**Walking trainer for rehabilitation clinics**

**Who and why**
- Physiotherapists need two or three helpers to practise walking with one stroke or spinal patient. One attendant should be enough.
- The product is a lower limb rehabilitation exoskeleton carried in a wheeled frame. It walks over ordinary floors.
- Rehabilitation dealers sell and service it with hand tools. They exchange a faulty leg in the clinic.

**Wearer**
- 1.5 to 1.9 m tall, up to 100 kg, hip breadth 360 to 410 mm
- Raised from a seat, with the hip joints 650 mm above the floor, to standing, and held if the legs give way
- Seated again by one attendant within two minutes if power fails

**Walking**
- Up to 0.3 m/s
- 56 N·m continuous at each hip and knee
- Hip from 15° back to 95° forward; knee bends to 95°
- The knee is never forced more than 3° past straight
- A limp foot must not drag
- Three hours on a charge at 150 W average, from 48 V

**Loads**
- 300 N down where the attendant pushes
- 500 N down where the wearer holds on
- 300 N down on a foot support

**Size**
- Passes a doorway 1,000 mm wide and 2,000 mm high
- At most 1,500 mm long and 90 kg

**Safety**
- IEC 60601-1, including touch temperatures
- 25 mm finger gaps round the lifting parts (ISO 13854)
- Wearer and attendant can each stop it

**Business**
- 100 a year
- Parts and labour at most €20,000 each
- We are a small precision engineering shop. There is no budget for moulds or dies, and two fitters assemble everything.

---

## What the wearer asks of the machine

Hip to sole is about 0.53 of body height plus 25 mm of shoe: 820 to 1,032 mm. The heaviest wearer and the moving parts weigh about 1,350 N together. Seated, that weight hangs some 0.42 m ahead of anything that guides it from behind: 567 N·m.

At 0.3 m/s with an 800 mm stride, a cycle lasts 2.7 s. Late in the swing the knee straightens 29° in a twelfth of that, or 130°/s.

## Choices that shape the layout

| Question | Taken | Why the alternative loses |
|---|---|---|
| Holding the wearer | Carriage behind the pelvis | A hoist over a 1.9 m wearer needs a beam higher than the 2 m doorway |
| Guiding the lift | Four ball bushings | Plain bushes at 0.15 friction drag 4 × 2.47 kN × 0.15 = 1.5 kN, more than the weight, so the carriage sticks |
| Lift screw | Tr20x4 | A ball screw of 5 mm lead is driven back by 1,350 N × 5 mm / 2π = 1.1 N·m and needs a brake |
| Hip and knee drive | Flat strain wave drum, 109 mm with its arm | With a 25 mm finger gap kept to the rails, only 119 mm is free beside the hip at full width; even a 130 W planetary gear motor is 165 mm long |
| Ankle | Sprung | A third 2.3 kg drive adds 21 N·m at the hip, which has no reserve for it |

## A lift that cannot push down

Two 20 mm shafts stand 650 mm apart. That leaves 28 mm between bush blocks and uprights. The bushings of each pair are 115 mm apart, so each takes 567 / (2 × 0.115) = 2.5 kN against a 4 kN dynamic rating. At the lowest position a shaft sees 278 N × 646 mm / 785 mm³ = 229 MPa and bends. The nut block therefore rests loosely on the bronze nut. If something stops the carriage, the screw cannot pull the wearer down.

The thread rises at 4.0°. Bronze on steel at 0.1 friction holds to nearly 6°, so the load stays put without power as long as friction keeps above 0.07. At a less kind 0.15, and with 70 N of drag in the bushings, raising needs 1,420 N × 9 mm × tan 12.9° = 2.9 N·m; the gear motor gives 6 N·m. At 150 rpm the carriage climbs 10 mm/s. A safety nut follows 2 mm below. A wheel with a folding crank on top of the screw lowers the wearer by hand.

The weight hangs in two leg loops on the pelvis arms. Each loop carries about 500 N, but a wearer who slumps sideways puts nearly 1,000 N on one. A 2 kN plastic buckle would leave only a factor of two against a fall, so the buckles are steel and rated for 10 kN, a factor of ten. The vest only steadies the trunk.

## One drum for four joints

The motor gives 0.7 N·m at 3,000 rpm. Through 120:1 at 67% that is 56 N·m and 150°/s; the peak is 109 N·m. A 100:1 set gives only 47 N·m, and 160:1 only 113°/s. The reducer is rated for 110 N·m repeated peak.

One crossed roller bearing takes thrust and tilt, which keeps the drum short. Six M5 screws at about 10 kN hold 6 × 10 kN × 0.15 × 14.5 mm = 130 N·m by friction, and a dowel backs them up.

A dog on the yoke runs in a closed groove of the output arm, with rubber at both ends. Once the rubber has given 1.5°, a peg on the dog meets metal: at the knee 2° past straight, at the hip 22.5° back and 109.5° forward.

## Legs that lengthen without twisting

Thigh and shank each slide 130 mm. Hip to foot plate runs from 801 to 1,061 mm. A plated steel tube slides in a hard-anodised aluminium one. A slit collar locks it, and a key stops it turning.

At peak torque the shin cuff, as normally set 140 mm below the knee, pushes with 109 / 0.14 = 780 N. It acts 105 mm inboard of the thigh tube: 82 N·m of twist, shared by key and collar. Set as high and as far in as it goes, it pushes with 109 / 0.107 = 1,020 N at 120 mm: 122 N·m. In the shin bracket that gives 1,020 N × 103.5 mm / 427 mm³ = 247 MPa, hence 7075. The link key alone would see 122 N·m / (8.7 × 2.4 × 12 mm³) = 487 MPa, too much for C45, so the collar's grip must be worked out and the key lengthened if it falls short.

Each ankle spring is preloaded 14 mm at 12.7 N/mm. At 24 mm from the pivot that is 4.3 N·m before the foot leaves neutral; a limp, shod foot needs about 1.3. With 300 N at the toe, 205 mm ahead, the stop pin takes 4.4 kN at 14 mm radius: 112 MPa in double shear.

## A frame that goes through the door

The hips hang 385 mm ahead of the uprights, well inside a wheelbase of 1,130 mm. Aluminium would save mass, but the limit allows steel, and the cost aim settles it: S235 tube, 32 × 2 throughout except the 28 mm push handle. As simple beams, the handle sees 59 MPa under 300 N and the grip rail 73 MPa under 500 N.

## Making a hundred a year without moulds

| Pieces | Material | Process and what it asks |
|---|---|---|
| Frame tubes | S235 | Sawn, bent, coped, welded; 55 mm bend radius throughout |
| Shelf, enclosure, column, cuff shells | 5052 | Laser-cut, folded or rolled |
| Carriage, clamps, motor housings | 6061 | Milled; related bores in one set-up where one side reaches them |
| Yokes, output arms, gear housings, ankle forks, stirrups, foot plates | 7075 | Milled, the gear housing's pilot turned; used where stress or thin sections need it |
| Rotor shafts | 303 stainless | Turned; non-magnetic beside the encoders |
| Output hubs, plungers | 42CrMo4 | Turned |
| Telescope rods | 42CrMo4 | Sawn tube, ground, nickel-plated |
| Drum covers, beam caps, clips | PA12 | Printed |
| Pads, straps | Fabric | Cut flat, sewn |

Sharing one drum gives batches of 400 housings, hubs and rotor shafts a year.

Motors, reducers, bearings, lead screws, load cell, castors, buckles and battery are bought.

## Power, cables and stopping

The 48 V 14 Ah pack sits behind the pelvis. Each leg has one power and one bus cable, hung in an 800 mm loop to follow 527 mm of lift. A second pair runs on to the knee. Each drum carries its own drive board. Stop buttons sit on the enclosure and on both grip rails.

## Assembly and exchange

The welded frame gets castors, shelf and enclosure, then shafts and lift column. The carriage comes down over the shafts before the top bar closes them. Drums and legs are built aside. A complete leg hangs on four M6 screws and unplugs at the hip, so a dealer can exchange it.

## Check against the brief

| Target | Verdict |
|---|---|
| 1.5 to 1.9 m | Total leg length met; knee alignment at 1.9 m to be tested |
| 100 kg | Lift motor and buckles hold by calculation, the bushings by their dynamic rating only: the maker must confirm the static one, which governs at a standstill; the whole load path to be tested |
| Held if the legs give way | By calculation at 0.1 thread friction; to be tested with a greased screw under the shake of walking. If it creeps, the lift motor needs a brake |
| Hip breadth 360–410 mm | Met: 320–460 between the output arms at the hip axes |
| Seat at 650 mm to standing | Met: hips 580 to 1,107 mm high |
| Seated without power in 2 min | About 99 turns from the tallest stance; to be tested |
| 0.3 m/s | 150°/s against 130 average in the fastest twelfth; to be tested |
| 56 N·m continuous | Missed: the motor is rated for it but then sheds about 30 W, and at full speed the reducer 220 × 0.33 = 73 W more, while the drum's 0.05 m² loses only 0.05 × 10 × 23 = 12 W at the 48 °C its case may reach. Ribs and a fan, yet to be sized, must carry off the rest and may cost width; on the knee drums, their weight must also be checked against the hip's peak torque |
| Joint ranges | Met for each joint alone: 19° back, 106° forward, knee 110°; the controller bars pairs of angles that reach the floor or the frame |
| Knee at most 3° past straight | Met by size: metal at 2° leaves 1°, or 0.58 mm at the peg, for tolerance and give; the peg's strength is still open, as below |
| Limp foot | Met: 4.3 against 1.3 N·m |
| 3 h at 150 W, 48 V | Met: under a fifth of the charge the lift only lowers, so a 10 Ah pack would give full use for only 2.6 h. The 14 Ah pack gives 0.8 × 672 / 150 = 3.6 h when new, and 3 h once it has aged to 84% |
| 300 N handle, 500 N grip | Tubes met: 59 and 73 MPa, and with 500 N at the grip rail's front end 620 N × 250 mm / 1,331 mm³ = 116 MPa in the handrail's loop, against 235; slip of the grip rail's clamps to be tested |
| 300 N foot | Stop pin met; plate about 80 MPa by estimate, to be tested |
| Doorway | Met: 856 mm wide with castors trailing, 964 with brake pedals turned out; about 1,720 high with carriage raised |
| 1,500 mm long | Met: 1,296 with the castors turned outward and the legs hanging |
| 90 kg | The pieces add up to about 82 kg without cables, drum cooling and angle guard; to be weighed with them |
| 25 mm gaps | Met at the carriage: 25 at the tee clamps and end buffers; 35 from hip drums to rails at full width |
| IEC 60601-1 | Not met yet: touch temperature under continuous load needs the drum cooling, and the legs need the angle guard; then to be tested |
| Stops for both people | Met |
| Leg exchange with hand tools | Met |
| €20,000 | Not costed; served by the shared drum, steel frame and absence of moulds. Part prices must be added up, and the hours two fitters need for 100 a year |

Trade-offs, and what some of them still need:
- The tallest, heaviest wearer's leg held straight and level asks about 108 N·m of the hip. That is for seconds only, with no reserve. It must be measured with the cooling fitted; above 109 N·m, the controller must keep the knee bent there.
- At 1.9 m the shank is fully out. With a shank tube of 201 mm the knee axis would sit some 15 mm low, so the tube is 216 mm long, which still suits a 1.5 m wearer.
- Peak torque against a hip buffer alone would put 3.3 kN on 82 mm², about 40 MPa on rubber. That is more than it can bear, and the hip would be forced past its range. The metal peg takes the 3.3 kN on 10 × 2.5 mm, at 132 MPa; it is to be tested.
- At the least hip width, a shin shell can reach the lift motor with hip extended and knee bent past 70°. Only the controller prevents it, so protection if the controller fails is missed. A separate angle guard must read hip and knee and cut the motors before the leg is crushed; its sensors and cut-off angles have yet to be worked out. The model below has neither this guard nor the drum cooling, and both hold up its release.

design.py (build123d, millimetres) builds the pieces and their assembly, and ends with product, the parts list, where each made piece names the folder of its shop programs. Its other words: bodies: what moves as one, the first standing still; joins: how the copies of a body hold; joints: a tree, each at 0 in the pose drawn; stops: copies that meet at the end of a range; couples: gears, screws, belts and cables; followers: pushed along until they touch; rolls: how it runs on the floor; springs: their two ends; order: each copy with the way it comes from, and how far; show: about six seconds of the product at work; along: threaded on before the wire is fixed; slings: cloth or cord fast to two bodies; carries: the load of its use; yearly: how many are made in a year; spec: the ratings, loads, sizes and flows of such a product; drives: what moves each axis; tools: tool points with their payload; harnesses: wires and cables with their ends, holds and runs, cut to length; tolerances: datums, sizes and fits that matter, by piece. Part 1 of 5:

FILE: design.py
"""Gait trainer: two powered legs and a vest on a pelvis lift, in a tubular frame on four castors.

x is the wearer's left, y the rear; the main uprights stand at y = 0.
"""
import math
from contextlib import contextmanager

from build123d import *


HIP_FLEXION = {1: -19, -1: 28}
KNEE_FLEXION = {1: 24, -1: 14}
THIGH, SHANK = 440, 415
HIP_RANGE, KNEE_RANGE, TOES_RANGE = (-21, 108), (-2, 112), (-30, 20)
THIGH_MIN, SHANK_MIN, LINK_STROKE = 365, 335, 130  # wearers of 1.49 to 1.9 m
WIDTH_RANGE = (-56, 14)

# The controller keeps the feet off the floor and the shelf, which some pairs of angles would reach.
# It keeps hip and knee 2 degrees inside their ranges, and takes a new drum into service only after it has found both buffers where they belong.

# ---- Frame
TUBE_D, TUBE_WALL, TUBE_BEND = 32, 2, 55
COPE_START = 7  # a coped tube is cut this far short of the axis that it meets
TRACK_X = 390
RAIL_Z, RAIL_FRONT, RAIL_REAR = 155, -875, 345
HANDRAIL_Z, LOOP_Y, LOOP_Z, POST_Y = 865, -875, 648, -625
GRIP_Z, GRIP_Y, GRIP_START = 1028, -775, 17
REAR_POST_Y, REAR_POST_TOP = 250, 884
HANDLE_Z, HANDLE_Y, HANDLE_D, HANDLE_START = 1328, 170, 28, 12
CASTOR_Y, CASTOR_TRAIL, WHEEL_D, WHEEL_W = (-842, 288), 24, 100, 32
CASTOR_PLATE = (76, 76, 6)
CASTOR_HOLES = [(x, y) for x in (-28, 28) for y in (-28, 28)]
CASTOR_H = RAIL_Z - TUBE_D / 2 - CASTOR_PLATE[2]
TEE_BOLT, TEE_WEB = 25, 3.5
LUG, LUG_X, LUG_Y = (56, 126, 8), 374, 125
SHELF_BOLT_X, SHELF_BOLT_Y = 358, 50
SHELF_T, SHELF_W, SHELF_FRONT, SHELF_REAR = 4, 744, 50, 256
SHELF_Y = (SHELF_FRONT + SHELF_REAR) / 2
SHELF_Z = HANDRAIL_Z + TUBE_D / 2 + LUG[2]
DECK_Z = SHELF_Z + SHELF_T

# ---- Lift
SHAFT_D, SHAFT_X, SHAFT_CHAMFER = 20, 325, 0.6
CLAMP_Z, CLAMP_H, CLAMP_WEB, CLAMP_SPAN = 380, 48, 9, TRACK_X - SHAFT_X
CLAMP_BOLTS = [(x, z) for x in (-21, 29, CLAMP_SPAN + 28) for z in (-14, 14)]
BEAM_Z, BEAM_H, BEAM_X, BEAM_SKIN = 1385, 100, 415, 1.5
BAR_X, BAR_W, BAR_T, BAR_SOCKET, BAR_BOLT_SUNK = 411, 42, 44, 26, 6
CAP_X = 398
COVER_SCREW_X, COVER_SCREW_Z, CAP_SCREW_Z = (-360, -120, 120, 360), 12, 31
SOCKET_TOP = BEAM_Z + BAR_SOCKET
SHAFT_L = SOCKET_TOP - (CLAMP_Z - CLAMP_H / 2)
BUSH_D, BUSH_L = 23, 25
BALL_BUSHING, BLOCK_BORE = (SHAFT_D, 32, 45), 25  # ISO 10285 series 3; each takes 2.5 kN with a seated wearer of 100 kg
BUSHING_SEAT, BUSHING_SCREW_Y = BALL_BUSHING[2] + 0.2, -21.5  # a large washer laps each bushing's rim and keeps it in its seat
LIFT_LEAD, LIFT_BEARING, THRUST_BEARING = 4, (12, 28, 8), (12, 26, 9)  # Tr20x4 in two 6001 bearings, hung from a 51101
LOAD_CELL, LOAD_CELL_Z, LOAD_CABLE_X = (13, 38, 13), BEAM_Z + BAR_T - 2, 68
TOP_BEARING_Z = LOAD_CELL_Z - 1 - LIFT_BEARING[2]
COUPLING_L, COUPLING_HUB, MOTOR_SHAFT_L, LIFT_MOTOR_PCD = 35, 11, 26, 44  # size 14 jaw coupling
NUT_D, NUT_FLANGE, NUT_FLOAT = 30, (58, 38, 10), 3
SAFETY_NUT, WEAR_GAP, SAFETY_PIN_PCD = (38, 20), 2, 29  # the gap is half a pitch; the nuts are changed when it has closed to 1
NUT_BLOCK_Z, NUT_BLOCK_H = 90, 36  # above the pelvis axis
NUT_BLOCK_W, NUT_BLOCK_REAR, NUT_BLOCK_SCREWS = 68, 19, [(x, z) for x in (-24, 24) for z in (9, 27)]
NUT_SKIRT, NUT_LAND = 25, (8, 2)
LIMIT_MAGNET, LIMIT_MAGNET_SUNK, LIMIT_X, LIMIT_MAGNET_Z = (15, 5), 2, -25, 20
LIMIT_SWITCH, LIMIT_REACH, LIMIT_HOLES = (28, 19, 6), 25, [(x, 5) for x in (-8, 8)]
COLUMN_T, COLUMN_PLATE_T, COLUMN_BOLT_X, COLUMN_SCREW_Y = 2, 12, 30, (2, 32)
COLUMN_SHELF_SCREWS = [(x, SHELF_Z - 15) for x in (-42, 42)]
GUARD_W, GUARD_H, GUARD_FLANGE, GUARD_DOWEL_Y = 42, 52, 6, 12
LOWERING_Z, LOWERING_D, LOWERING_WEB, LOWERING_RIM = BEAM_Z + BEAM_H - 11, 120, (14, 19), (4, 20)
CRANK_R, CRANK_D, CRANK_PIVOT, CRANK_L = 45, 16, 12, 65

# ---- Pelvis
PELVIS_Z, ROD_Y, ROD_Z = 1060, -88, 50
FINGER_GAP = 25  # ISO 13854: kept round the carriage, and by a rubber buffer at each end of its travel
LIFT_RANGE = (-365, BEAM_Z - COLUMN_PLATE_T - FINGER_GAP - PELVIS_Z - NUT_BLOCK_Z - NUT_BLOCK_H)  # from a seated wearer's hip height
CARRIAGE_Y, CARRIAGE_T, CARRIAGE_H, REBATE = -34, 12, 160, 2
COLUMN_W, COLUMN_FRONT, COLUMN_BACK = NUT_BLOCK_W + 2 * FINGER_GAP, CARRIAGE_Y + FINGER_GAP, SHELF_FRONT - COLUMN_T  # inside
SAFETY_NUT_Z = PELVIS_Z + NUT_BLOCK_Z - NUT_FLANGE[2] - WEAR_GAP - SAFETY_NUT[1]
GUARD_Z = SAFETY_NUT_Z + LIFT_RANGE[0] - FINGER_GAP - GUARD_H
LIFT_MOTOR_Z = GUARD_Z - COLUMN_PLATE_T
COUPLING_Z, COLUMN_Z = LIFT_MOTOR_Z + MOTOR_SHAFT_L - COUPLING_HUB, (LIFT_MOTOR_Z + BEAM_Z) / 2
COLUMN_PLATE_Z = (LIFT_MOTOR_Z, BEAM_Z - COLUMN_PLATE_T)
LIMIT_Z = {way: PELVIS_Z + NUT_BLOCK_Z + LIMIT_MAGNET_Z + end + way * LIMIT_REACH for way, end in zip((-1, 1), LIFT_RANGE)}
BLOCK_W, BLOCK_R = 42, 12
BLOCK_SCREWS = [(x, z) for x in (-12, 12) for z in (-60, 60)]
CHEEK_X, CHEEK_T, ROD_SOCKET = 269, 22, 12
CHEEK_BACK = CARRIAGE_Y - CARRIAGE_T + REBATE - ROD_Y
CHEEK_SCREW_Z = (-66, -22, 22, 66)
SLIDER_X, SLIDER_L, SLIDER_W, SLIDER_SCREW_Z = 225, 60, 44, 26
BRACKET_T = 12
BRACKET_X = SLIDER_X - SLIDER_L / 2 + WIDTH_RANGE[0] - BRACKET_T
BACK_SCREW_Z = (-8, 14, 184)
WIDTH_LEAD, WIDTH_NUT = 3, (12, 22, 30)  # Tr12x3
HAND_WHEEL_X, HAND_WHEEL_D, WHEEL_FLAT = 293, 78, 3
PELVIS_ARM_T, PELVIS_ARM_H = 16, 50
ARM_CLIP_Y, ARM_CLIP_RISE = -215, 50
BACK_Y, BACK_T, BACK_W, BACK_TOP = -266, 4, 290, 500

# ---- Drive drum: heights along its axis, outward from the inner face of the output arm
HIP_X, HIP_Y, HIP_Z = 216, -385, 945
RATIO = 120
ARM_T, ARM_D = 14, 86
YOKE_Z, YOKE_TOP, YOKE_D = 15, 35, 86
DRUM_D, GEAR_TOP, MOTOR_TOP, END_TOP, DRUM_L, TAPER_D = 100, 50, 84, 88, 109, 92
EAR_PCD, EAR_D, EAR_TOP = 108, 13, 62
CAP_D, CAP_T, COVER_WALL = 82, 1, 2.5
HOOD_W, HOOD_R = 38, 60
HUB_Z, HUB_TOP, HUB_PCD, DOWEL_Y = 18, 36, 29, 7
PILOT_FLOOR = HUB_Z - 0.1
ROLLER, ROLLER_Z, SEAL = (40, 65, 10), 22, (45, 52, 4)
ROLLER_TOP = ROLLER_Z + ROLLER[2]
SPLINE_D, SPLINE_Z, SPLINE_TOP, SPLINE_PCD = 85, 45, 52, 75  # size 25 strain wave set
GEAR_BORE, FLEX_TOP, WAVE_Z, WAVE_PCD = 57, 39, 48, 17.5
O_RING = (89, 1.5)
MAIN_BEARING, MAIN_BEARING_Z = (25, 37, 7), 57  # 6805
MAIN_BEARING_TOP, RETAINER_T, RETAINER_PCD = MAIN_BEARING_Z + MAIN_BEARING[2], 1.5, 50
END_BEARING, END_BEARING_Z, END_SPIGOT_Z = (12, 21, 5), 81, 82  # 6801
WAVE_SPRING = (17, 20.7, 1)  # as fitted
HOUSING_GAP = 0.2  # under the gear housing's flange, so that it clamps a bearing ring of 9.9 to 10
HOUSING_PILOT = (ROLLER[1] - 0.01, YOKE_TOP + HOUSING_GAP - ROLLER_TOP, 0.3)  # diameter (h5), length and chamfer; it clamps the bearing's outer ring
STATOR, STATOR_Z, ROTOR, ROTOR_Z = (52, 82, 18), 63, (38, 51, 12), 66
END_PCD, BOARD_PCD, BOARD_D, BOARD_FLAT, BOARD_Z, PCB_T = 91, 68, 82, -27, 92.5, 1.6
LEAD_X, SENSOR_LEAD, BOARD_NOTCH, MAGNET_TOP = -35, (-33, 14.5), -21, 90
CASE_SENSOR, GAP_PAD, GAP_PAD_AT = (16, 27), (15, 15, 5), (12.5, 23)  # a soft pad ties the thermistor under the board to the end plate
STOP_R, STOP_W, STOP_FLOOR, DOG_ANGLE, DOG_PLAY = 33, 12, 5.5, 28, 0.5  # a dog on the yoke runs in a groove of the arm
BUFFER_T, BUFFER_NOSE = 8, 2
PEG_D, PEG_L, BUFFER_GIVE = 10, 3, 1.5  # a peg on the dog meets metal once a buffer has given so many degrees
FREE_SWING = {"Hip": HIP_RANGE, "Knee": (KNEE_RANGE[0] + BUFFER_GIVE, KNEE_RANGE[1])}  # from buffer to buffer
GROMMET, GROMMET_R = (30, DRUM_L - END_TOP - 1.5, 6), 52
CABLE_Y, POWER_D, BUS_D = 7.5, 6.9, 4.4
GLAND_CABLES, LOAD_CABLE_D = {"Power": POWER_D, "Bus": BUS_D, "Lift": 6.7, "Limit": 3.5, "Stop": 4.8}, 3.5
CABLE_Z = {1: BOARD_Z + PCB_T + 5, -1: BOARD_Z + PCB_T + 2.8}  # in line with the power (1) and the bus (-1) socket
YOKE_SCREWS = [(PELVIS_Z - HIP_Z + x, y) for x in (-14, 14) for y in (-10, 10)]
LINK_Z, YOKE_MID = ARM_T / 2, (YOKE_Z + YOKE_TOP) / 2

# ---- Telescoping links
LINK_D, LINK_BORE, LINK_L = 28, 20, 166
LINK_ROD_D, LINK_ROD_BORE, LINK_ROD_L = 19.8, 12, 214
ROD_SEAT, ROD_BOLTS = 30, (8, 22)
TUBE_SEAT, DOG_SCREW = 40, 32
HIP_SOCKET, YOKE_SOCKET, KNEE_SOCKET, FORK_SOCKET = 96, 54, 48, 22  # socket floors from the joint axes
HIP_BLOCK_W, YOKE_BLOCK_W, KNEE_BLOCK_W = 42, 36, 42
COLLAR_D, COLLAR_L, COLLAR_LIP = 36, 40, 18
COLLAR_EAR, COLLAR_SCREW_R, COLLAR_SCREW_Z, GUIDE_Z, GUIDE_R = 18, 23, (9, 29), 30, 20
LINK_KEY, LINK_KEY_PLAY, LINK_KEYWAY_FLOOR = (18, 6, 6), 0.05, 7.5  # DIN 6885-1, with a sliding fit (D10) in rod and tube
LINK_KEYWAY_W, LINK_KEY_FLANK = LINK_KEY[1] + LINK_KEY_PLAY, LINK_KEY[0] - LINK_KEY[1]
SHANK_TUBE_L = SHANK_MIN - KNEE_SOCKET - ROD_SEAT - 1 - COLLAR_LIP - FORK_SOCKET
CUFF_Z, CUFF_FACE, CUFF_CLAMP_H, CUFF_SCREW_Y, CUFF_SCREW_Z = -212, 24, 32, 14, 9
CUFF_PINCH = [(-25, z) for z in (-8, 8)]  # two M6 screws, which grip with 130 Nm
CUFF_KEY, CUFF_KEY_Z, CUFF_KEY_FLOOR = (70, 6, 4), -198, LINK_D / 2 - 2  # DIN 6885-3; the cuff is set along it
CUFF_KEYWAY = (CUFF_KEY[1] + 0.03, CUFF_KEY_FLOOR + CUFF_KEY[2] + 0.2)
SHIN_Z, SHIN_X, SHIN_Y = -140, -87, -70
SHIN_POST_Y, SHIN_POST_L, SHIN_POST, POST_WASHER_Y = -50, 135, (24, 16), 7
POST_HEAD, POST_BOLTS = (28, 33), [(x, z) for x in (-9, 9) for z in (3, 24)]
SHIN_SLIDER, SHIN_SLIDER_WEB, SHIN_CLAMP_GAP = (-23, 25), 9, 1
SHIN_PLAY = 0.05  # of the slider on its post, until the wing screw takes it up
SHIN_SCREW_Y, SHIN_SCREW_Z, SHIN_KNOB_Y, SHIN_NUT_X = -17.5, 12, 18.5, 9
SADDLE, SADDLE_FOOT, SADDLE_SCREW_Z = (28, 13), 11, 21
SHIN_BRACKET_Y = SHIN_Y - 10
SHIN_BRACKET_T, SHIN_LEG_T, SHIN_BRACKET_H, SHIN_NECK_H, SHIN_BRACKET_END, SHIN_SLOT_L = 8, 12, 58, 40, -124, 48
SHIN_BRACKET_LEG = SHIN_POST_Y + SHIN_SLIDER[1] - SHIN_BRACKET_Y
SHIN_PLATE = (76, 62, 3)
CLIP_H, CLIP_Y = 12, 8

# ---- Ankle and foot
FORK_T, FORK_CHEEK, STIRRUP_T, ANKLE_PIN_D = 34, 30, 16, 10
ANKLE_BUSH_L = 15  # ISO 3547
SPRING_Y, SPRING_D, SPRING_WIRE, SPRING_COILS = 24, 12, 2.2, 20  # 12.7 N/mm
PLUNGER_D, PLUNGER_L, PLUNGER_HEAD, PLUNGER_STROKE, SPRING_BORE = 8, 24, 4, 13, 12.5
ANKLE_STOP_R, STOP_PIN_D, STOP_PIN_HOLE = 14, 5, 4.98
FOOT_X, FOOT_Z, FOOT_W, FOOT_T, SOLE_T = -69, -101, 110, 8, 5
SPRING_FITTED, SPRING_FREE = -FOOT_Z - PLUNGER_L - PLUNGER_HEAD, 87  # 4.3 Nm either way before the foot leaves neutral
HEEL_Y, TOE_Y, TOE_STRAP_Y = 75, -205, -115
FOOT_SCREW_Y, HEEL_SCREW_Y, HEEL_Z = (-12, 0, 12), 13, -79
INSTEP_SLOPE, INSTEP_RISE = 43, 104

# ---- Enclosure
BOX_W, BOX_D, BOX_H, BOX_Y, BOX_T = 540, 180, 110, 158, 1.5
TRAY_SCREWS = [(x, y) for x in (-158, 158) for y in (84, 156)]
LID_SCREWS = [(x, BOX_Y + y) for x in (-283, 283) for y in (-60, 60)]
GLAND_X, GLAND_Y, LIFT_GLAND = (218, 242), 112, (66, 206)
LIMIT_GLAND, STOP_GLAND, WALL_GROMMET_X, WALL_GROMMET_Z = (-110, 150), (242, 150), (LIMIT_X, -LIMIT_X), 80
RESISTOR_X, RESISTOR_Y, RESISTOR_HOLES = 195, 155, [(-19.85, -10.7), (19.85, 10.7)]  # 50 W housed resistor
CONTACTOR, CONTACTOR_X, CONTACTOR_Y = (44, 30, 40), (-121, -195), 87
CONTACTOR_FOOT, CONTACTOR_SCREW_X, CONTACTOR_STUD_X = 2.5, 27, 11
STATION_Y, STATION_SCREW_X, STATION_L = -610, 22, 38  # a stop button on each grip rail, just behind the wearer's hand
BATTERY, BATTERY_X, BATTERY_Y, STRAP_SCREW_X = (250, 72, 90), -110, 210.3, 138
BATTERY_STOPS = [(BATTERY_X + x, BATTERY_Y - BATTERY[1] / 2 - 2.3) for x in (-70, 0, 70)]
BATTERY_PAD_T, BATTERY_LIFT = 5, 3.5  # foam, free and squeezed
MAIN_BOARD, MAIN_BOARD_Y, STANDOFF_H, RADIO, FUSE_PEG = (160, 90), 121, 10, (-40, 20), (49.5, 20)
MAIN_BOARD_HOLES = [(x, y) for x in (-75, 0, 75) for y in (-40, 40)]
STOP_X, SWITCH_X, CHARGE_X, PANEL_Z, AERIAL_X, AERIAL_Z = 215, 160, 110, 60, 60, 90
KEY_X, KEY_D, GAUGE_X, GAUGE_D = {"UP": 95, "DOWN": 125, "RESET": 155}, 16, 190, 22  # in a row with the aerial

# ---- Vest
BELT_Z, BELT_H, PANEL_Z_ON_BELT, PAD_T, WEB_T = 1160, 132, 20, 5, 2
BINDING, TAPE_T, BELT_CORNER, THIGH_PAD_CORNER, SHIN_PAD_CORNER, STRAP_CORNER, CHEST_PANEL = 4, 2, 11, 7, 20, 5, (160, 122, 18)
CUSHION_T, CUSHION_W = 10, 56
BELT_SCREW_X, BELT_SCREW_Z = 80, 40
BELT_SCREWS = [(x, z) for x in (-BELT_SCREW_X, BELT_SCREW_X) for z in (-BELT_SCREW_Z, BELT_SCREW_Z)]
SHOULDER_X, SHOULDER_Z = 105, 1445
SHOULDER_PITCH, SHOULDER_ROWS = 35, 7  # the arches are bolted 430 to 605 above the hips, and the sternum strap moves with them
SHOULDER_SCREW = SHOULDER_PITCH / 2
ADJUSTER_BAR, STERNUM_BAR, LOOP_BAR = 16, 20, 29  # from the middle of each buckle to the two bars that the webbing goes round
ADJUSTER_DOWN, STERNUM_UP = 30, 38  # along the front of a shoulder pad, from its middle
WING_TAPE = (44, 80)
HARNESS_W, LOOP_T, LOOP_SLOPE, LOOP_BEND = 38, 3, 40, 70  # each leg loop rises from the crotch to its pelvis arm
HANGER_X, HANGER_Y = SLIDER_X - PELVIS_ARM_T / 2, HIP_Y + 11
HANGER_BAR, HANGER_SCREW_Y = (70, 24, 8), (-27, 27)
SEAT_BAND, RISER_RUN = (260, 50), 75

# ---- Folded and rolled strips: flat, (inside radius, angle), flat, ...; thickness; width; the flat that lies at the origin
SHELF = ([20, (5, -90), SHELF_REAR - SHELF_FRONT - 18, (5, -90), 20], SHELF_T, SHELF_W, 1)
TRAY = ([BOX_H - 3.5, (2, 90), BOX_D - 7, (2, 90), BOX_H - 3.5], BOX_T, BOX_W - 1, 1)
LID = ([17, (2, 90), BOX_H - 5.5, (2, -90), BOX_W - 4, (2, -90), BOX_H - 5.5, (2, 90), 17], BOX_T, BOX_D, 2)
BATTERY_STRAP = ([17, (2, 90), BATTERY[2] + BATTERY_LIFT - 5.5, (2, -90), BATTERY[0] - 4, (2, -90), BATTERY[2] + BATTERY_LIFT - 5.5, (2, 90), 17], BOX_T, 26, 2)
BEAM_COVER = ([BEAM_H - 4.5, (3, 90), BAR_W / 2 - 3.2], BEAM_SKIN, 2 * CAP_X - 0.6, 0)
COLUMN = ([COLUMN_BACK - COLUMN_FRONT - 3, (3, 90), COLUMN_W - 6, (3, 90), COLUMN_BACK - COLUMN_FRONT - 3], COLUMN_T, BEAM_Z - LIFT_MOTOR_Z - 1, 1)
THIGH_PAD = ([8, (62, 90), 40, (62, 90), 12, (68, 80), 8], PAD_T, 122, 1)
THIGH_STRAP = ([12, (79, 90), 22, (79, 90), 12, (67, 90), 40, (67, 90), 12, (73, 70), 6], 4, 68, 3)  # laps in front, for thighs of 400 to 570 round
THIGH_TAPE = ([12, (77, 65), 2], TAPE_T, 68, 0)
THIGH_SHELL = ([8, (71, 80), 40, (71, 25), 8], 6, 60, 1)
SHIN_PAD = ([36, (40, 90), 30, (40, 90), 36], PAD_T, 202, 1)
SHIN_SHELL = ([8, (45, 30), 30, (45, 90), 8], 4, 160, 1)  # short on the inside, so that the shells pass each other at the least hip width
SHIN_STRAP = ([6, (49, 50), 35, (49, 90), 26, (49, 90), 30, (49, 90), 26, (44, 90), 35, (44, 45), 6], 3, 68, 3)  # laps behind the calf
SHIN_TAPE = ([6, (47, 50), 35], TAPE_T, 68, 0)
HEEL_BAND = ([44, (52, 90), 14, (52, 90), 50], 2, 40, 0)
ANKLE_STRAP = ([65, (47, 90), 7.5], 4, 44, 1)
TOE_STRAP = ([13.5, (44, 90), 19, (3, 90), FOOT_W, (3, 90), 19, (44, 90), 13.5], 3, 38, 2)
TOE_CLOSURE = ([6, (49, 45), 28, (49, 45), 6], WEB_T, 38, 1)
ANKLE_CLOSURE = ([6, (53, 45), 16, (53, 45), 6], WEB_T, 44, 1)
BELT = ([184, (70, 90), 82, (70, 90), 216, (70, 90), 82 - PAD_T - TAPE_T, (70, 90), 168], PAD_T, BELT_H, 2)  # laps in front, for waists of 700 to 1,080
WEB_FOLD, LOOP_FOLD = (WEB_T, -180), (LOOP_T, -180)  # round a buckle's bar
WEB_EYE = [WEB_FOLD, 4, (WEB_T, -40), 3.7, (WEB_T, 40), 1.5 * HARNESS_W]  # folded back and box-stitched
LOOP_EYE = [3, (LOOP_BEND + LOOP_T + 0.2, -50), 7.3, (LOOP_T, 40), 5.7, (LOOP_T, -40), 3, LOOP_FOLD]  # 75 of it are box-stitched
LOOP_FRONT, LOOP_END = 99, 70
LOOP_HALF = LOOP_FRONT / 2 - LOOP_BAR
LEG_LOOP = ([*LOOP_EYE, LOOP_HALF, (LOOP_BEND, 90), LOOP_END, (LOOP_BEND, 90), LOOP_FRONT, (LOOP_BEND, 90), LOOP_END, (LOOP_BEND, 90), LOOP_HALF,
             LOOP_FOLD, LOOP_HALF, (LOOP_BEND + 3 * LOOP_T, -70), 5], LOOP_T, HARNESS_W, 5)  # it ends in a tail of 120
GROIN_PAD = ([12, (LOOP_BEND - PAD_T, 90), LOOP_END, (LOOP_BEND - PAD_T, 90), 12], PAD_T, 46, 1)
LOOP_HANGER = ([HARNESS_W, (2, 180 - LOOP_SLOPE), 72, ((HANGER_BAR[2] - WEB_T) / 2, 180), HANGER_BAR[1], (2, 75), 1.4, (2, -75), HARNESS_W], WEB_T, HARNESS_W, 1)
RISER = ([RISER_RUN, WEB_FOLD, 100], WEB_T, HARNESS_W, 0)
RISER_TAB = ([140, *WEB_EYE], WEB_T, HARNESS_W, 0)
BELT_WING = ([17, (77, 90), 56], PAD_T, 92, 0)
SHOULDER_PAD = ([70, (70, 90), 14, (110, 80), 100], PAD_T, 56, 0)
SHOULDER_TAPE = ([10, (75, 45), 14, (115, 80), SHOULDER_PAD[0][-1] / 2 + ADJUSTER_DOWN - ADJUSTER_BAR, *WEB_EYE], WEB_T, HARNESS_W, 2)
STERNUM_STRAP = ([SHOULDER_X + HARNESS_W / 2 - STERNUM_BAR, WEB_FOLD, 55], WEB_T, 20, 0)
HANDRAIL = [-LOOP_Y - COPE_START - TUBE_BEND, (TUBE_BEND, -90), HANDRAIL_Z - LOOP_Z - 2 * TUBE_BEND, (TUBE_BEND, -90),
            POST_Y - LOOP_Y - 2 * TUBE_BEND, (TUBE_BEND, 90), LOOP_Z - RAIL_Z - TUBE_BEND - COPE_START]
GRIP_RAIL = [-GRIP_Y - GRIP_START - TUBE_BEND, (TUBE_BEND, -90), GRIP_Z - HANDRAIL_Z - GRIP_START - TUBE_BEND]
PUSH_HANDLE = [HANDLE_Y - HANDLE_START - TUBE_BEND, (TUBE_BEND, 90), 2 * (TRACK_X - TUBE_BEND), (TUBE_BEND, 90), HANDLE_Y - HANDLE_START - TUBE_BEND]

# ---- Standards
PITCH = {3: 0.5, 4: 0.7, 5: 0.8, 6: 1, 8: 1.25}
TAP_DRILL = {3: 2.5, 4: 3.3, 5: 4.2, 6: 5, 8: 6.8}
CLEAR = {3: 3.4, 4: 4.5, 5: 5.5, 6: 6.6, 8: 9}
COUNTERBORE = {3: 6.5, 4: 7.5, 5: 9.5, 6: 11, 8: 14}
WASHER_T = {5: 1.2}  # ISO 7093
LEAD_IN = 0.5
SEAL_LEAD_IN = 0.8
HUB_POSITION, GUARD_POSITION = 0.02, 0.015  # position tolerances of the hub's pilot and dowel, and of the coupling guard's dowels
BEARING_PRESS, BUSH_PRESS, PLUG_PRESS, GLUE_GAP = 0.01, 0.04, 0.08, 0.05  # on the diameter
X, Y, Z, O = Vector(1, 0, 0), Vector(0, 1, 0), Vector(0, 0, 1), Vector(0, 0, 0)
CUT = Mode.SUBTRACT
FOOTED = (Align.CENTER, Align.CENTER, Align.MIN)


# ================================================================ Features
def ring_of(count, pcd, first=0):
    return [(pcd / 2 * math.cos(a), pcd / 2 * math.sin(a)) for a in (math.radians(first + 360 * k / count) for k in range(count))]


def outline(corners):
    """A sketch through corners (x, y) or (x, y, radius)."""
    with BuildSketch(mode=Mode.PRIVATE) as sketch:
        Polygon(*[c[:2] for c in corners], align=None)
        for c in corners:
            if len(c) == 3 and c[2]:
                fillet(sketch.vertices().sort_by_distance((c[0], c[1], 0))[0], c[2])
    return sketch.sketch


def both_sides(corners):
    """Corners on +y, followed by their mirror images."""
    return corners + [(c[0], -c[1], *c[2:]) for c in reversed(corners)]


def oblong(x0, x1, y0, y1, r=0):
    return [(x0, y0, r), (x1, y0, r), (x1, y1, r), (x0, y1, r)]


def pad(corners, z0, z1, plane=Plane.XY, mode=Mode.ADD):
    extrude(plane.offset(z0) * outline(corners), z1 - z0, dir=plane.z_dir, mode=mode)


def boss(at, along, d, length, mode=Mode.ADD):
    with Locations(Plane(at, z_dir=along)):
        Cylinder(d / 2, length, align=FOOTED, mode=mode)


def hole(at, along, d, depth):
    boss(at, along, d, depth, CUT)


def countersink(at, along, large, small):
    with Locations(Plane(at, z_dir=along)):
        Cone(large / 2, small / 2, (large - small) / 2, align=FOOTED, mode=CUT)


def seat(at, along, d, depth):
    """A bore with a lead-in."""
    hole(at, along, d, depth)
    countersink(at, along, d + 2 * LEAD_IN, d - 1)


def tapped(at, along, d, depth):
    """A blind thread, drilled three pitches deeper."""
    hole(at, along, d, depth)
    hole(at, along, TAP_DRILL[d], depth + 3 * PITCH[d])


def counterbored(at, along, d, sunk, depth):
    hole(at, along, CLEAR[d], depth)
    hole(at, along, COUNTERBORE[d], sunk)


def slot(plane, centres, width, depth):
    with BuildSketch(plane, mode=Mode.PRIVATE) as sketch:
        SlotCenterToCenter(centres, width)
    extrude(sketch.sketch, depth, dir=plane.z_dir, mode=CUT)


def arc_slot(plane, radius, start, sweep_angle, width, depth):
    with BuildSketch(plane, mode=Mode.PRIVATE) as sketch:
        SlotArc(Edge.make_circle(radius, start_angle=start, end_angle=start + sweep_angle), width)
    extrude(sketch.sketch, depth, dir=plane.z_dir, mode=CUT)


def chamfered(section):
    """A half section (diameter, z) or (diameter, z, chamfer) as points (r, z)."""
    points, out = [Vector(c[0] / 2, c[1]) for c in section], []
    for k, (c, p) in enumerate(zip(section, points)):
        beside = (points[k - 1], points[(k + 1) % len(points)])
        out += [p + (q - p).normalized() * c[2] for q in beside] if len(c) == 3 else [p]
    return [(p.X, p.Y) for p in out]


def turned(section, mode=Mode.ADD):
    revolve(Plane.XZ * outline(chamfered(section)), Axis.Z, mode=mode)


def flats(path, t=0, width=0, base=None):
    """A plane on the underside of each flat of a strip, at its middle; flat number base lies at the origin."""
    place, out = Location(), []
    for item in path:
        if isinstance(item, tuple):
            centre = item[0] + t if item[1] > 0 else -item[0]
            place = place * Pos(0, 0, centre) * Rot(0, -item[1], 0) * Pos(0, 0, -centre)
        else:
            out.append(place * Pos(item / 2, 0, 0))
            place = place * Pos(item, 0, 0)
    home = Location() if base is None else out[base].inverse()
    return [Plane(home * p) for p in out]


def course(path, planes, height):
    """Lines and arcs along a strip, so high above its underside."""
    ends = [[p.from_local_coords((way * length / 2, 0, height)) for way in (-1, 1)] for p, length in zip(planes, path[::2])]
    edges = [Edge.make_line(*ends[0])]
    for before, plane, after in zip(ends, planes, ends[1:]):
        edges += [Edge.make_tangent_arc(before[1], plane.x_dir, after[0]), Edge.make_line(*after)]
    return edges


def strip(form, corner=0):
    """A folded or rolled strip, with rounded corners at both ends."""
    path, t, width, _ = form
    planes = flats(*form)
    under, over = course(path, planes, 0), course(path, planes, t)
    rim = Wire([*under, *over, Edge.make_line(under[0] @ 0, over[0] @ 0), Edge.make_line(under[-1] @ 1, over[-1] @ 1)])
    extrude(Face(rim).moved(Pos(0, -width / 2, 0)), width, dir=Y)
    for plane, end in ((planes[0], -path[0] / 2), (planes[-1], path[-1] / 2)) if corner else ():
        for edge in (-width / 2, width / 2):
            u, v = end - math.copysign(corner, end), edge - math.copysign(corner, edge)
            arc = Edge.make_tangent_arc((u, edge), (math.copysign(1, end), 0), (end, v))
            tip = Face(Wire([arc, Edge.make_line((end, v), (end, edge)), Edge.make_line((end, edge), (u, edge))]))
            extrude(plane * tip, t, dir=plane.z_dir, mode=CUT)


def bent_tube(path, start, d):
    """A tube that begins at x = start and heads along x."""
    with BuildSketch(Plane.YZ.offset(start), mode=Mode.PRIVATE) as section:
        Circle(d / 2)
        Circle(d / 2 - TUBE_WALL, mode=CUT)
    sweep(section.sketch, Wire(course(path, flats(path), 0)).moved(Pos(start, 0, 0)))


def sleeve(bore, d, length, z=0):
    boss((0, 0, z), Z, d, length)
    hole((0, 0, z), Z, bore, length)


# ================================================================ Frame
def make_lower_rail():
    with BuildPart() as part:
        sleeve(TUBE_D - 2 * TUBE_WALL, TUBE_D, RAIL_REAR - RAIL_FRONT, RAIL_FRONT)
        for y in (POST_Y, 0, REAR_POST_Y):
            hole((0, 0, y), X, 4, TUBE_D)  # weld vents
    return part.part


def coped_tube(length, far_axis=None):
    with BuildPart() as part:
        sleeve(TUBE_D - 2 * TUBE_WALL, TUBE_D, length - COPE_START, COPE_START)
        for z in (0, far_axis) if far_axis else (0,):
            hole((0, -TUBE_D, z), Y, TUBE_D, 2 * TUBE_D)
    return part.part


def make_upright():
    return coped_tube(SOCKET_TOP - RAIL_Z)


def make_rear_post():
    return coped_tube(REAR_POST_TOP - RAIL_Z)


def make_shelf_rail():
    with BuildPart() as part:
        add(coped_tube(REAR_POST_Y - COPE_START, REAR_POST_Y))
        hole((0, 0, REAR_POST_Y / 2), Y, 4, TUBE_D)  # weld vent
    return part.part


def make_handrail():
    with BuildPart() as part:
        bent_tube(HANDRAIL, COPE_START, TUBE_D)
        hole((0, 0, -TUBE_D), Z, TUBE_D, 2 * TUBE_D)
        hole((-POST_Y - TUBE_D, 0, RAIL_Z - HANDRAIL_Z), X, TUBE_D, 2 * TUBE_D)
    return part.part


def make_grip_rail():
    with BuildPart() as part:
        bent_tube(GRIP_RAIL, GRIP_START, TUBE_D)
    return part.part


def make_push_handle():
    with BuildPart() as part:
        bent_tube(PUSH_HANDLE, HANDLE_START, HANDLE_D)
        for z in (0, 2 * TRACK_X):
            hole((0, -TUBE_D, z), Y, TUBE_D, 2 * TUBE_D)
        hole((HANDLE_Y, 0, TRACK_X), -Y, 4, HANDLE_D)  # weld vent
    return part.part


def make_castor_plate():
    w, length, t = CASTOR_PLATE
    with BuildPart() as part:
        with BuildSketch():
            RectangleRounded(w, length, 6)
            with Locations(*CASTOR_HOLES):
                Circle(6 / 2, mode=CUT)  # M6, the castor's 56 x 56 pattern
        extrude(amount=t)
    return part.part


def make_shelf_lug():
    w, length, t = LUG
    with BuildPart() as part:
        with BuildSketch():
            RectangleRounded(w, length, 6)
            with Locations(*[(SHELF_BOLT_X - LUG_X, y) for y in (-SHELF_BOLT_Y, SHELF_BOLT_Y)]):
                Circle(8 / 2, mode=CUT)  # M8
        extrude(amount=t)
    return part.part


GLANDS = [(s * x, GLAND_Y) for s in (1, -1) for x in GLAND_X] + [LIFT_GLAND, LIMIT_GLAND] + [(s * STOP_GLAND[0], STOP_GLAND[1]) for s in (1, -1)]
SHELF_BOLTS = [(s * SHELF_BOLT_X, LUG_Y + y) for s in (1, -1) for y in (-SHELF_BOLT_Y, SHELF_BOLT_Y)]
STANDOFFS = [(x, MAIN_BOARD_Y + y) for x, y in MAIN_BOARD_HOLES] + BATTERY_STOPS
STRAP_SCREWS = [(BATTERY_X + x, BATTERY_Y) for x in (-STRAP_SCREW_X, STRAP_SCREW_X)]
CONTACTOR_SCREWS = [(x + s * CONTACTOR_SCREW_X, CONTACTOR_Y) for x in CONTACTOR_X for s in (1, -1)]
RESISTOR_SCREWS = [(RESISTOR_X + x, RESISTOR_Y + y) for x, y in RESISTOR_HOLES]


def make_shelf():
    """Its x runs to the rear."""
    with BuildPart() as part:
        strip(SHELF, 3)
        pad(oblong(-68, 32, -140, 75, 20), 0, SHELF_T, mode=CUT)  # lightens it under the tray
        for spots, d in ((SHELF_BOLTS, CLEAR[8]), (GLANDS, 12), (TRAY_SCREWS + LID_SCREWS + STRAP_SCREWS + CONTACTOR_SCREWS, 4), (RESISTOR_SCREWS, 3)):
            for x, y in spots:
                hole((y - SHELF_Y, -x, 0), Z, d, SHELF_T)
        for x, z in COLUMN_SHELF_SCREWS:
            hole((SHELF_FRONT - SHELF_Y, -x, z - SHELF_Z), X, 4, SHELF_T)
    return part.part


def make_shaft_clamp():
    """Half of the clamp that ties a guide shaft (at the origin) to its upright."""
    with BuildPart() as part:
        with BuildSketch() as section:
            add(outline(oblong(-28, CLAMP_SPAN + 35, -CLAMP_WEB, CLAMP_WEB, 2)))
            Circle(SHAFT_D / 2 + 5)
            with Locations((CLAMP_SPAN, 0)):
                Circle(TUBE_D / 2 + 5)
            fillet([v for v in section.vertices() if abs(v.Y - CLAMP_WEB) < 0.01 and -20 < v.X < CLAMP_SPAN + 25], 5.5)
        extrude(amount=CLAMP_H / 2, both=True)
        split(bisect_by=Plane((0, 0.5, 0), z_dir=Y))
        hole((0, 0, -CLAMP_H / 2), Z, SHAFT_D, CLAMP_H)
        hole((CLAMP_SPAN, 0, -CLAMP_H / 2), Z, TUBE_D, CLAMP_H)
        for x, z in CLAMP_BOLTS:
            hole((x, 0, z), Y, CLEAR[5], CLAMP_WEB)
    return part.part


def make_top_bar():
    """Ties the uprights and guide shafts together; the lift screw hangs from its middle"""
    with BuildPart() as part:
        pad(oblong(-BAR_X, BAR_X, -BAR_W / 2, BAR_W / 2, 12), 0, BAR_T)
        for s in (1, -1):
            for x, d in ((TRACK_X, TUBE_D + 1), (SHAFT_X, SHAFT_D)):
                seat((s * x, 0, 0), Z, d, BAR_SOCKET)
                hole((s * x, 0, 0), Z, CLEAR[8], BAR_T)
            counterbored((s * COLUMN_BOLT_X, 0, BAR_T), -Z, 6, BAR_BOLT_SUNK, BAR_T)
            for x0, x1 in ((40, 108), (132, SHAFT_X - 20)):
                pad(oblong(s * x0, s * x1, -15, 15, 9), 0, BAR_T - 6, mode=CUT)
            tapped((s * BAR_X, 0, CAP_SCREW_Z), -s * X, 4, 9)
            for x in COVER_SCREW_X:
                tapped((x, s * BAR_W / 2, COVER_SCREW_Z), -s * Y, 4, 9)
        hole((0, 0, LOAD_CELL_Z - BEAM_Z), Z, LOAD_CELL[1] + 2 * GLUE_GAP, BAR_T)
        seat((0, 0, LOAD_CELL_Z - BEAM_Z), -Z, LIFT_BEARING[1] + GLUE_GAP, LOAD_CELL_Z - TOP_BEARING_Z)
        hole(O, Z, 24, BAR_T)
        slot(Plane((LOAD_CABLE_X, 0, 0)), 26, 14, BAR_T)  # for the load cell's lead
    return part.part


def make_beam_cover():
    """Front or rear skin of the top beam; its x runs up."""
    with BuildPart() as part:
        strip(BEAM_COVER, 1)
        for x in COVER_SCREW_X:
            hole((COVER_SCREW_Z - BEAM_COVER[0][0] / 2, x, 0), Z, CLEAR[4], BEAM_SKIN)
        hole((0, 0, BAR_W / 2 + BEAM_SKIN), X, 27, BEAM_H)  # round the hub of the lowering wheel
    return part.part


def make_beam_cap():
    half, room = BAR_W / 2 + 2.8, BAR_W / 2 + 0.3
    with BuildPart() as part:
        pad(both_sides([(0, half), (BEAM_X - CAP_X, half, 14)]), 0, BEAM_H + 1)
        fillet(part.edges().group_by(Axis.Z)[-1].filter_by(lambda e: e.center().X > 1), 2)
        pad(both_sides([(0, room), (BAR_X - CAP_X, room, 11)]), 0, BEAM_H - 2, mode=CUT)
        hole((0, 0, CAP_SCREW_Z), X, CLEAR[4], BEAM_X - CAP_X)
    return part.part


def tapped_shaft(length, ends):
    with BuildPart() as part:
        turned([(0, 0), (SHAFT_D, 0, SHAFT_CHAMFER), (SHAFT_D, length, SHAFT_CHAMFER), (0, length)])
        for z in ends:
            tapped((0, 0, z), -Z if z else Z, 8, 20)
    return part.part


def make_guide_shaft():
    return tapped_shaft(SHAFT_L, [SHAFT_L])


def make_column_plate():
    """Closes each end of the lift column: the lower one carries the motor, the upper one hangs under the top bar"""
    half, t = COLUMN_W / 2, COLUMN_PLATE_T
    side = [(30, -30, 10), (30, COLUMN_FRONT, 9), (half, COLUMN_FRONT, 2), (half, COLUMN_BACK, 4)]
    with BuildPart() as part:
        pad(side + [(-x, y, r) for x, y, r in reversed(side)], 0, t)
        seat(O, Z, 26.1, t)
        for x, y in ring_of(4, LIFT_MOTOR_PCD, 45):
            counterbored((x, y, t), -Z, 5, t / 2, t)
        for s in (1, -1):
            hole((s * COLUMN_BOLT_X, 0, 0), Z, 6, t)
            hole((s * COLUMN_BOLT_X, GUARD_DOWEL_Y, 0), Z, 4, t)
            for y in COLUMN_SCREW_Y:
                tapped((s * half, y, t / 2), -s * X, 5, 12)
    return part.part


def limit_screws(way):
    """(x, z) at the lower (-1) or the upper (1) limit switch."""
    return [(LIMIT_X + way * y, LIMIT_Z[way] + x) for x, y in LIMIT_HOLES]


def make_lift_column():
    """A channel that hangs the lift motor below the carriage's travel and screens the screw from the attendant. Its y runs up"""
    with BuildPart() as part:
        strip(COLUMN, 3)
        for x, z in COLUMN_SHELF_SCREWS:
            hole((x, z - COLUMN_Z, 0), Z, 5, COLUMN_T)
        for x, z in limit_screws(-1) + limit_screws(1):
            slot(Plane((x, z - COLUMN_Z, 0), x_dir=Y, z_dir=Z), 8, CLEAR[3], COLUMN_T)
        for z in COLUMN_PLATE_Z:
            for y in COLUMN_SCREW_Y:
                hole((-COLUMN_W, z + COLUMN_PLATE_T / 2 - COLUMN_Z, SHELF_FRONT - y), X, CLEAR[5], 2 * COLUMN_W)
    return part.part


def make_coupling_guard():
    """Covers the coupling and carries the screw's lower bearing; two dowels centre it on the motor"""
    half = GUARD_W / 2
    with BuildPart() as part:
        pad(oblong(-COLUMN_BOLT_X - 8, COLUMN_BOLT_X + 8, -half, half, 8), 0, GUARD_FLANGE)
        pad(oblong(-half, half, -half, half, 14), 0, GUARD_H)
        seat(O, Z, GUARD_W - 8, GUARD_H - LIFT_BEARING[2] - 3)
        seat((0, 0, GUARD_H), -Z, LIFT_BEARING[1] - BEARING_PRESS, LIFT_BEARING[2])
        hole(O, Z, 24, GUARD_H)
        for s in (1, -1):
            hole((s * COLUMN_BOLT_X, 0, 0), Z, CLEAR[6], GUARD_FLANGE)
            hole((s * COLUMN_BOLT_X, GUARD_DOWEL_Y, 0), Z, 4, GUARD_FLANGE)
        hole((10, 0, COUPLING_Z + COUPLING_L - COUPLING_HUB / 2 - GUARD_Z), -Y, 5, GUARD_W)  # a key reaches the coupling's upper screw
    return part.part


LOWERING_TOP, LOWERING_DISH = LOWERING_WEB[1] + LOWERING_RIM[1], LOWERING_D - 2 * LOWERING_RIM[0]
LOWERING_WHEEL = [(8, 0, 0.5), (24, 0, 1), (24, LOWERING_WEB[0]), (LOWERING_D, LOWERING_WEB[0], 1.5), (LOWERING_D, LOWERING_TOP, 1.5),
                  (LOWERING_DISH, LOWERING_TOP, 1), (LOWERING_DISH, LOWERING_WEB[1]), (8, LOWERING_WEB[1])]


def make_lowering_wheel():
    """On top of the lift screw: it winds the wearer down without power. Its crank folds into the dish, so it runs smooth"""
    with BuildPart() as part:
        turned(LOWERING_WHEEL)
        hole((0, 0, 5), X, 4, 12)  # M4 set screw on the screw's flat
        hole((CRANK_R, 0, 0), Z, CLEAR[5], LOWERING_WEB[1])
        countersink((CRANK_R, 0, LOWERING_WEB[0]), Z, 2.24 * 5, 5)
    return part.part


# ================================================================ Enclosure
def make_tray():
    """Floor, front and rear wall; its x runs to the rear."""
    rear = Plane((BOX_D / 2 - BOX_T, 0, PANEL_Z), x_dir=Y, z_dir=X)
    with BuildPart() as part:
        strip(TRAY, 3)
        for spots, d in ((GLANDS, 14), (TRAY_SCREWS + STRAP_SCREWS + CONTACTOR_SCREWS, CLEAR[4]), (STANDOFFS, 4.2), (RESISTOR_SCREWS, CLEAR[3])):
            for x, y in spots:
                hole((y - BOX_Y, -x, 0), Z, d, BOX_T)
        hole(rear.origin - Y * STOP_X, X, 22.3, BOX_T)  # IEC 60947-5-1 panel hole
        hole(rear.origin - Y * CHARGE_X, X, 16.2, BOX_T)  # GX16 socket
        hole((rear.origin.X, -AERIAL_X, AERIAL_Z), X, 6.4, BOX_T)
        for x, d in [(x, KEY_D) for x in KEY_X.values()] + [(GAUGE_X, GAUGE_D)]:
            hole((rear.origin.X, -x, AERIAL_Z), X, d + 0.3, BOX_T)  # IEC 60947-5-1 panel holes
        for x in WALL_GROMMET_X:
            hole((-BOX_D / 2, -x, WALL_GROMMET_Z), X, 8, BOX_T)
        pad(oblong(-SWITCH_X - 9.6, -SWITCH_X + 9.6, -6.5, 6.5), 0, BOX_T, rear, CUT)  # rocker switch
    return part.part


def make_lid():
    with BuildPart() as part:
        strip(LID, 3)
        for x, y in LID_SCREWS:
            hole((x, y - BOX_Y, -BOX_H), Z, 5, BOX_T)
        for wall in flats(*LID)[1::2]:
            for x in range(-24, 25, 12):
                slot(Plane(wall.from_local_coords((x, 0, 0)), x_dir=Y, z_dir=wall.z_dir), 80, 4, BOX_T)  # vents
    return part.part


def make_battery_strap():
    with BuildPart() as part:
        strip(BATTERY_STRAP, 3)
        for x in (-STRAP_SCREW_X, STRAP_SCREW_X):
            hole((x, 0, 0), -Z, 5, 2 * BATTERY[2])
    return part.part


def make_battery_pad():
    """Presses the pack up into its strap"""
    with BuildPart() as part:
        with BuildSketch():
            RectangleRounded(20, BATTERY[1] - 8, 4)
        extrude(amount=BATTERY_PAD_T)
    return part.part

def make_main_board():
    with BuildPart() as part:
        with BuildSketch():
            Rectangle(*MAIN_BOARD)
            with Locations(*MAIN_BOARD_HOLES):
                Circle(3.2 / 2, mode=CUT)
            with Locations(FUSE_PEG):
                Circle(2.4 / 2, mode=CUT)
        extrude(amount=PCB_T)
    return part.part


# ================================================================ Pelvis
def carriage_screws():
    """(x, height) of the countersunk screws that go forward into cheeks and back brackets."""
    return [(s * x, z) for s in (1, -1) for x in (CHEEK_X + CHEEK_T / 2, BRACKET_X + BRACKET_T / 2) for z in CHEEK_SCREW_Z]


def make_carriage_plate():
    """Its y runs up, its z forward."""
    w, h, top = SHAFT_X + BLOCK_W / 2, CARRIAGE_H / 2, NUT_BLOCK_Z + NUT_BLOCK_H
    arch = [(BRACKET_X - 15, -2 * h), (BRACKET_X - 15, 20, 24), (COLUMN_W / 2, h - 2, 24)]
    with BuildPart() as part:
        pad([(-w, -h, 3), (w, -h, 3), (w, h, 3), (120, h, 12), (64, top, 12), (-64, top, 12), (-120, h, 12), (-w, h, 3)], 0, CARRIAGE_T)
        pad(arch + [(-x, *rest) for x, *rest in reversed(arch)], 0, CARRIAGE_T, mode=CUT)  # it passes the lift motor
        for s in (1, -1):
            pad(oblong(s * 156, s * 252, -48, 48, 16), 0, CARRIAGE_T, mode=CUT)
            for x, t in ((CHEEK_X, CHEEK_T), (BRACKET_X, BRACKET_T)):
                pad(oblong(s * (x - 0.05), s * (x + t + 0.05), -h, h), CARRIAGE_T - REBATE, CARRIAGE_T, mode=CUT)
            for x, z in BLOCK_SCREWS:
                hole((s * SHAFT_X + x, z, 0), Z, CLEAR[6], CARRIAGE_T)
        for x, z in NUT_BLOCK_SCREWS:
            hole((x, NUT_BLOCK_Z + z, 0), Z, CLEAR[6], CARRIAGE_T)
        for x, z in carriage_screws():
            hole((x, z, 0), Z, CLEAR[6], CARRIAGE_T)
            countersink((x, z, 0), Z, 2.24 * 6, 6)
    return part.part


def make_bush_block():
    half = BLOCK_W / 2
    with BuildPart() as part:
        pad([(-half, CARRIAGE_Y), (half, CARRIAGE_Y), (half, half, BLOCK_R), (-half, half, BLOCK_R)], -CARRIAGE_H / 2, CARRIAGE_H / 2)
        for s in (1, -1):
            seat((0, 0, s * CARRIAGE_H / 2), -s * Z, BALL_BUSHING[1] - BEARING_PRESS, BUSHING_SEAT)
            tapped((0, BUSHING_SCREW_Y, s * CARRIAGE_H / 2), -s * Z, 5, 11)
        hole((0, 0, -CARRIAGE_H / 2), Z, BLOCK_BORE, CARRIAGE_H)
        for x, z in BLOCK_SCREWS:
            tapped((x, CARRIAGE_Y, z), Y, 6, 15)
    return part.part


def make_nut_block():
    """A fork that only rests on the lift nut's flange, so the screw can't draw the wearer down. It rocks and slides on two lands
    as the guide shafts bend, and its skirts keep the nut from turning. The magnet in its back works the limit switches"""
    half, inside, (land, relief) = NUT_BLOCK_W / 2, NUT_FLANGE[0] / 2 + 0.3, NUT_LAND
    with BuildPart() as part:
        pad(oblong(-half, half, CARRIAGE_Y, NUT_BLOCK_REAR), -NUT_SKIRT, NUT_BLOCK_H)
        pad(oblong(-inside, inside, CARRIAGE_Y, NUT_BLOCK_REAR), -NUT_SKIRT, 0, mode=CUT)
        for s in (1, -1):
            pad(oblong(-inside, inside, s * land / 2, s * NUT_BLOCK_W, 5.5), 0, relief, mode=CUT)
        slot(Plane((0, NUT_D / 2 + 1 - NUT_FLOAT, 0), x_dir=Y, z_dir=Z), NUT_D, NUT_D + 2, NUT_BLOCK_H)
        hole((LIMIT_X, NUT_BLOCK_REAR, LIMIT_MAGNET_Z), -Y, LIMIT_MAGNET[0] + 2 * GLUE_GAP, LIMIT_MAGNET_SUNK)
        for x, z in NUT_BLOCK_SCREWS:
            tapped((x, CARRIAGE_Y, z), Y, 6, 15)
    return part.part


def make_end_cheek():
    """Its x runs to the rear from the width screw, its z outward."""
    with BuildPart() as part:
        pad(both_sides([(CHEEK_BACK, 78), (-30, 78, 22)]), 0, CHEEK_T)
        seat(O, Z, 10, CHEEK_T)
        for z in (-ROD_Z, ROD_Z):
            seat((0, z, 0), Z, SHAFT_D, ROD_SOCKET)
            hole((0, z, 0), Z, CLEAR[8], CHEEK_T)
        for z in CHEEK_SCREW_Z:
            tapped((CHEEK_BACK, z, CHEEK_T / 2), -X, 6, 17)
    return part.part


def make_back_bracket():
    """Props the width rods and carries the back plate"""
    front = BACK_Y + BACK_T - ROD_Y
    with BuildPart() as part:
        pad([(CHEEK_BACK, -78), (CHEEK_BACK, 78), (-20, 78, 20), (front + 24, 196, 8), (front, 196), (front, -20), (front + 24, -20, 20), (-20, -78, 20)], 0, BRACKET_T)
        pad([(-32, -48, 10), (-32, 60, 10), (front + 24, 165, 10), (front + 24, 4, 10)], 0, BRACKET_T, mode=CUT)
        hole(O, Z, 14, BRACKET_T)
        for z in (-ROD_Z, ROD_Z):
            seat((0, z, BRACKET_T), -Z, SHAFT_D, BRACKET_T)
        for z in CHEEK_SCREW_Z:
            tapped((CHEEK_BACK, z, BRACKET_T / 2), -X, 6, 17)
        for z in BACK_SCREW_Z:
            tapped((front, z, BRACKET_T / 2), X, 6, 14)
    return part.part


WIDTH_ROD_L = 2 * (CHEEK_X + ROD_SOCKET)


def make_width_rod():
    return tapped_shaft(WIDTH_ROD_L, [0, WIDTH_ROD_L])


def make_slider():
    half = SLIDER_W / 2
    with BuildPart() as part:
        pad(oblong(-half, half, -68, 68, 14), -SLIDER_L / 2, SLIDER_L / 2)
        pad(oblong(-half, REBATE - half, -68, 68), -PELVIS_ARM_T / 2 - 0.05, PELVIS_ARM_T / 2 + 0.05, mode=CUT)
        for s in (1, -1):
            for z, d in ((-ROD_Z, BUSH_D), (0, WIDTH_NUT[1]), (ROD_Z, BUSH_D)):
                seat((0, z, s * SLIDER_L / 2), -s * Z, d, SLIDER_L)
            counterbored((half, s * SLIDER_SCREW_Z, 0), -X, 8, 10, SLIDER_W)
        hole((half, 0, 0), -X, 5, half)  # M5 set screw on the nut
    return part.part


PELVIS_ARM_L = ROD_Y - SLIDER_W / 2 + REBATE - HIP_Y


def make_pelvis_arm():
    """Its x runs to the rear from above the hip."""
    half = PELVIS_ARM_H / 2
    with BuildPart() as part:
        pad(both_sides([(PELVIS_ARM_L, 38), (PELVIS_ARM_L - 30, 38, 12), (PELVIS_ARM_L - 70, half, 40), (-28, half, 8)]), -PELVIS_ARM_T / 2, PELVIS_ARM_T / 2)
        for up, back in YOKE_SCREWS:
            hole((back, up + HIP_Z - PELVIS_Z, -PELVIS_ARM_T / 2), Z, 6, PELVIS_ARM_T)
        for y in HANGER_SCREW_Y:
            hole((HANGER_Y + y - HIP_Y, 0, -PELVIS_ARM_T / 2), Z, 6, PELVIS_ARM_T)
        hole((ARM_CLIP_Y - HIP_Y, 0, -PELVIS_ARM_T / 2), Z, 4, PELVIS_ARM_T)
        for s in (1, -1):
            tapped((PELVIS_ARM_L, s * SLIDER_SCREW_Z, 0), -X, 8, 21)
    return part.part


HAND_WHEEL = [(8, 0, 0.5), (24, 0, 1), (24, 10), (HAND_WHEEL_D, 10, 2.5), (HAND_WHEEL_D, 35, 2.5), (HAND_WHEEL_D - 16, 35, 1.5), (HAND_WHEEL_D - 16, 19), (8, 19)]


def make_hand_wheel():
    with BuildPart() as part:
        turned(HAND_WHEEL)
        for x, y in ring_of(5, 43, 36):
            hole((x, y, 10), Z, 13, 9)
        hole((0, 0, 5), X, 4, 12)  # M4 set screw on the flat of the width screw
    return part.part


VEST_SCREWS = [(x, BELT_Z + z) for x, z in BELT_SCREWS] + [(s * SHOULDER_X, SHOULDER_Z + SHOULDER_SCREW - k * SHOULDER_PITCH) for s in (1, -1) for k in range(SHOULDER_ROWS)]
BACK_SCREWS = [(s * (BRACKET_X + BRACKET_T / 2), z) for s in (1, -1) for z in BACK_SCREW_Z]


def make_back_plate():
    """Its x runs up from the pelvis axis."""
    half = BACK_W / 2
    with BuildPart() as part:
        pad(both_sides([(-24, half, 12), (205, half, 20), (260, 122, 30), (300, 122, 30), (345, half - 5, 20), (BACK_TOP, half - 5, 20)]), 0, BACK_T)
        for x0, x1 in ((10, 150), (330, 455)):
            pad(oblong(x0, x1, -50, 50, 20), 0, BACK_T, mode=CUT)
        for x, z in BACK_SCREWS:
            hole((z, x, 0), Z, CLEAR[6], BACK_T)
        for x, z in VEST_SCREWS:
            hole((z - PELVIS_Z, x, 0), Z, CLEAR[5], BACK_T)
    return part.part


def make_cable_clip():
    """Grips a power and a bus cable that run along x."""
    with BuildPart() as part:
        pad(oblong(-14, 14, 0, CLIP_H, 3), -6, 6, Plane.YZ)
        for y, d in ((CLIP_Y, POWER_D), (-CLIP_Y, BUS_D)):
            hole((-6, y, CLIP_H / 2), X, d - 0.2, 12)
            pad(oblong(-6, 6, y, 2 * y), CLIP_H / 2 - 0.4 * d, CLIP_H / 2 + 0.4 * d, mode=CUT)
        hole(O, Z, CLEAR[4], CLIP_H)
    return part.part


# ================================================================ Vest
def cloth_patch(length, width, t, r):
    with BuildPart() as part:
        with BuildSketch():
            RectangleRounded(length, width, r)
        extrude(amount=t)
    return part.part


def with_binding(form):
    """A strip's sizes over the binding of its edges; the first flat lies at the origin."""
    path, t, width, _ = form
    return [path[0] + BINDING, *path[1:-1], path[-1] + BINDING], t, width + 2 * BINDING, 0


def binding_place(form):
    """Where a binding lies on its pad."""
    return flats(*form)[0].location * Pos(-BINDING / 2, 0, 0) if form else Location()


def binding(form, corner=0):
    inside = pierced_strip(form, corner)
    with BuildPart() as part:
        strip(with_binding(form), corner + BINDING)
        add(binding_place(form).inverse() * inside, mode=CUT)
        pad(oblong(-BINDING, form[0][-1] / 2 + BINDING, -0.25, 0.25), 0, form[1], flats(*with_binding(form))[-1], CUT)  # where the tape's ends meet
    return part.part
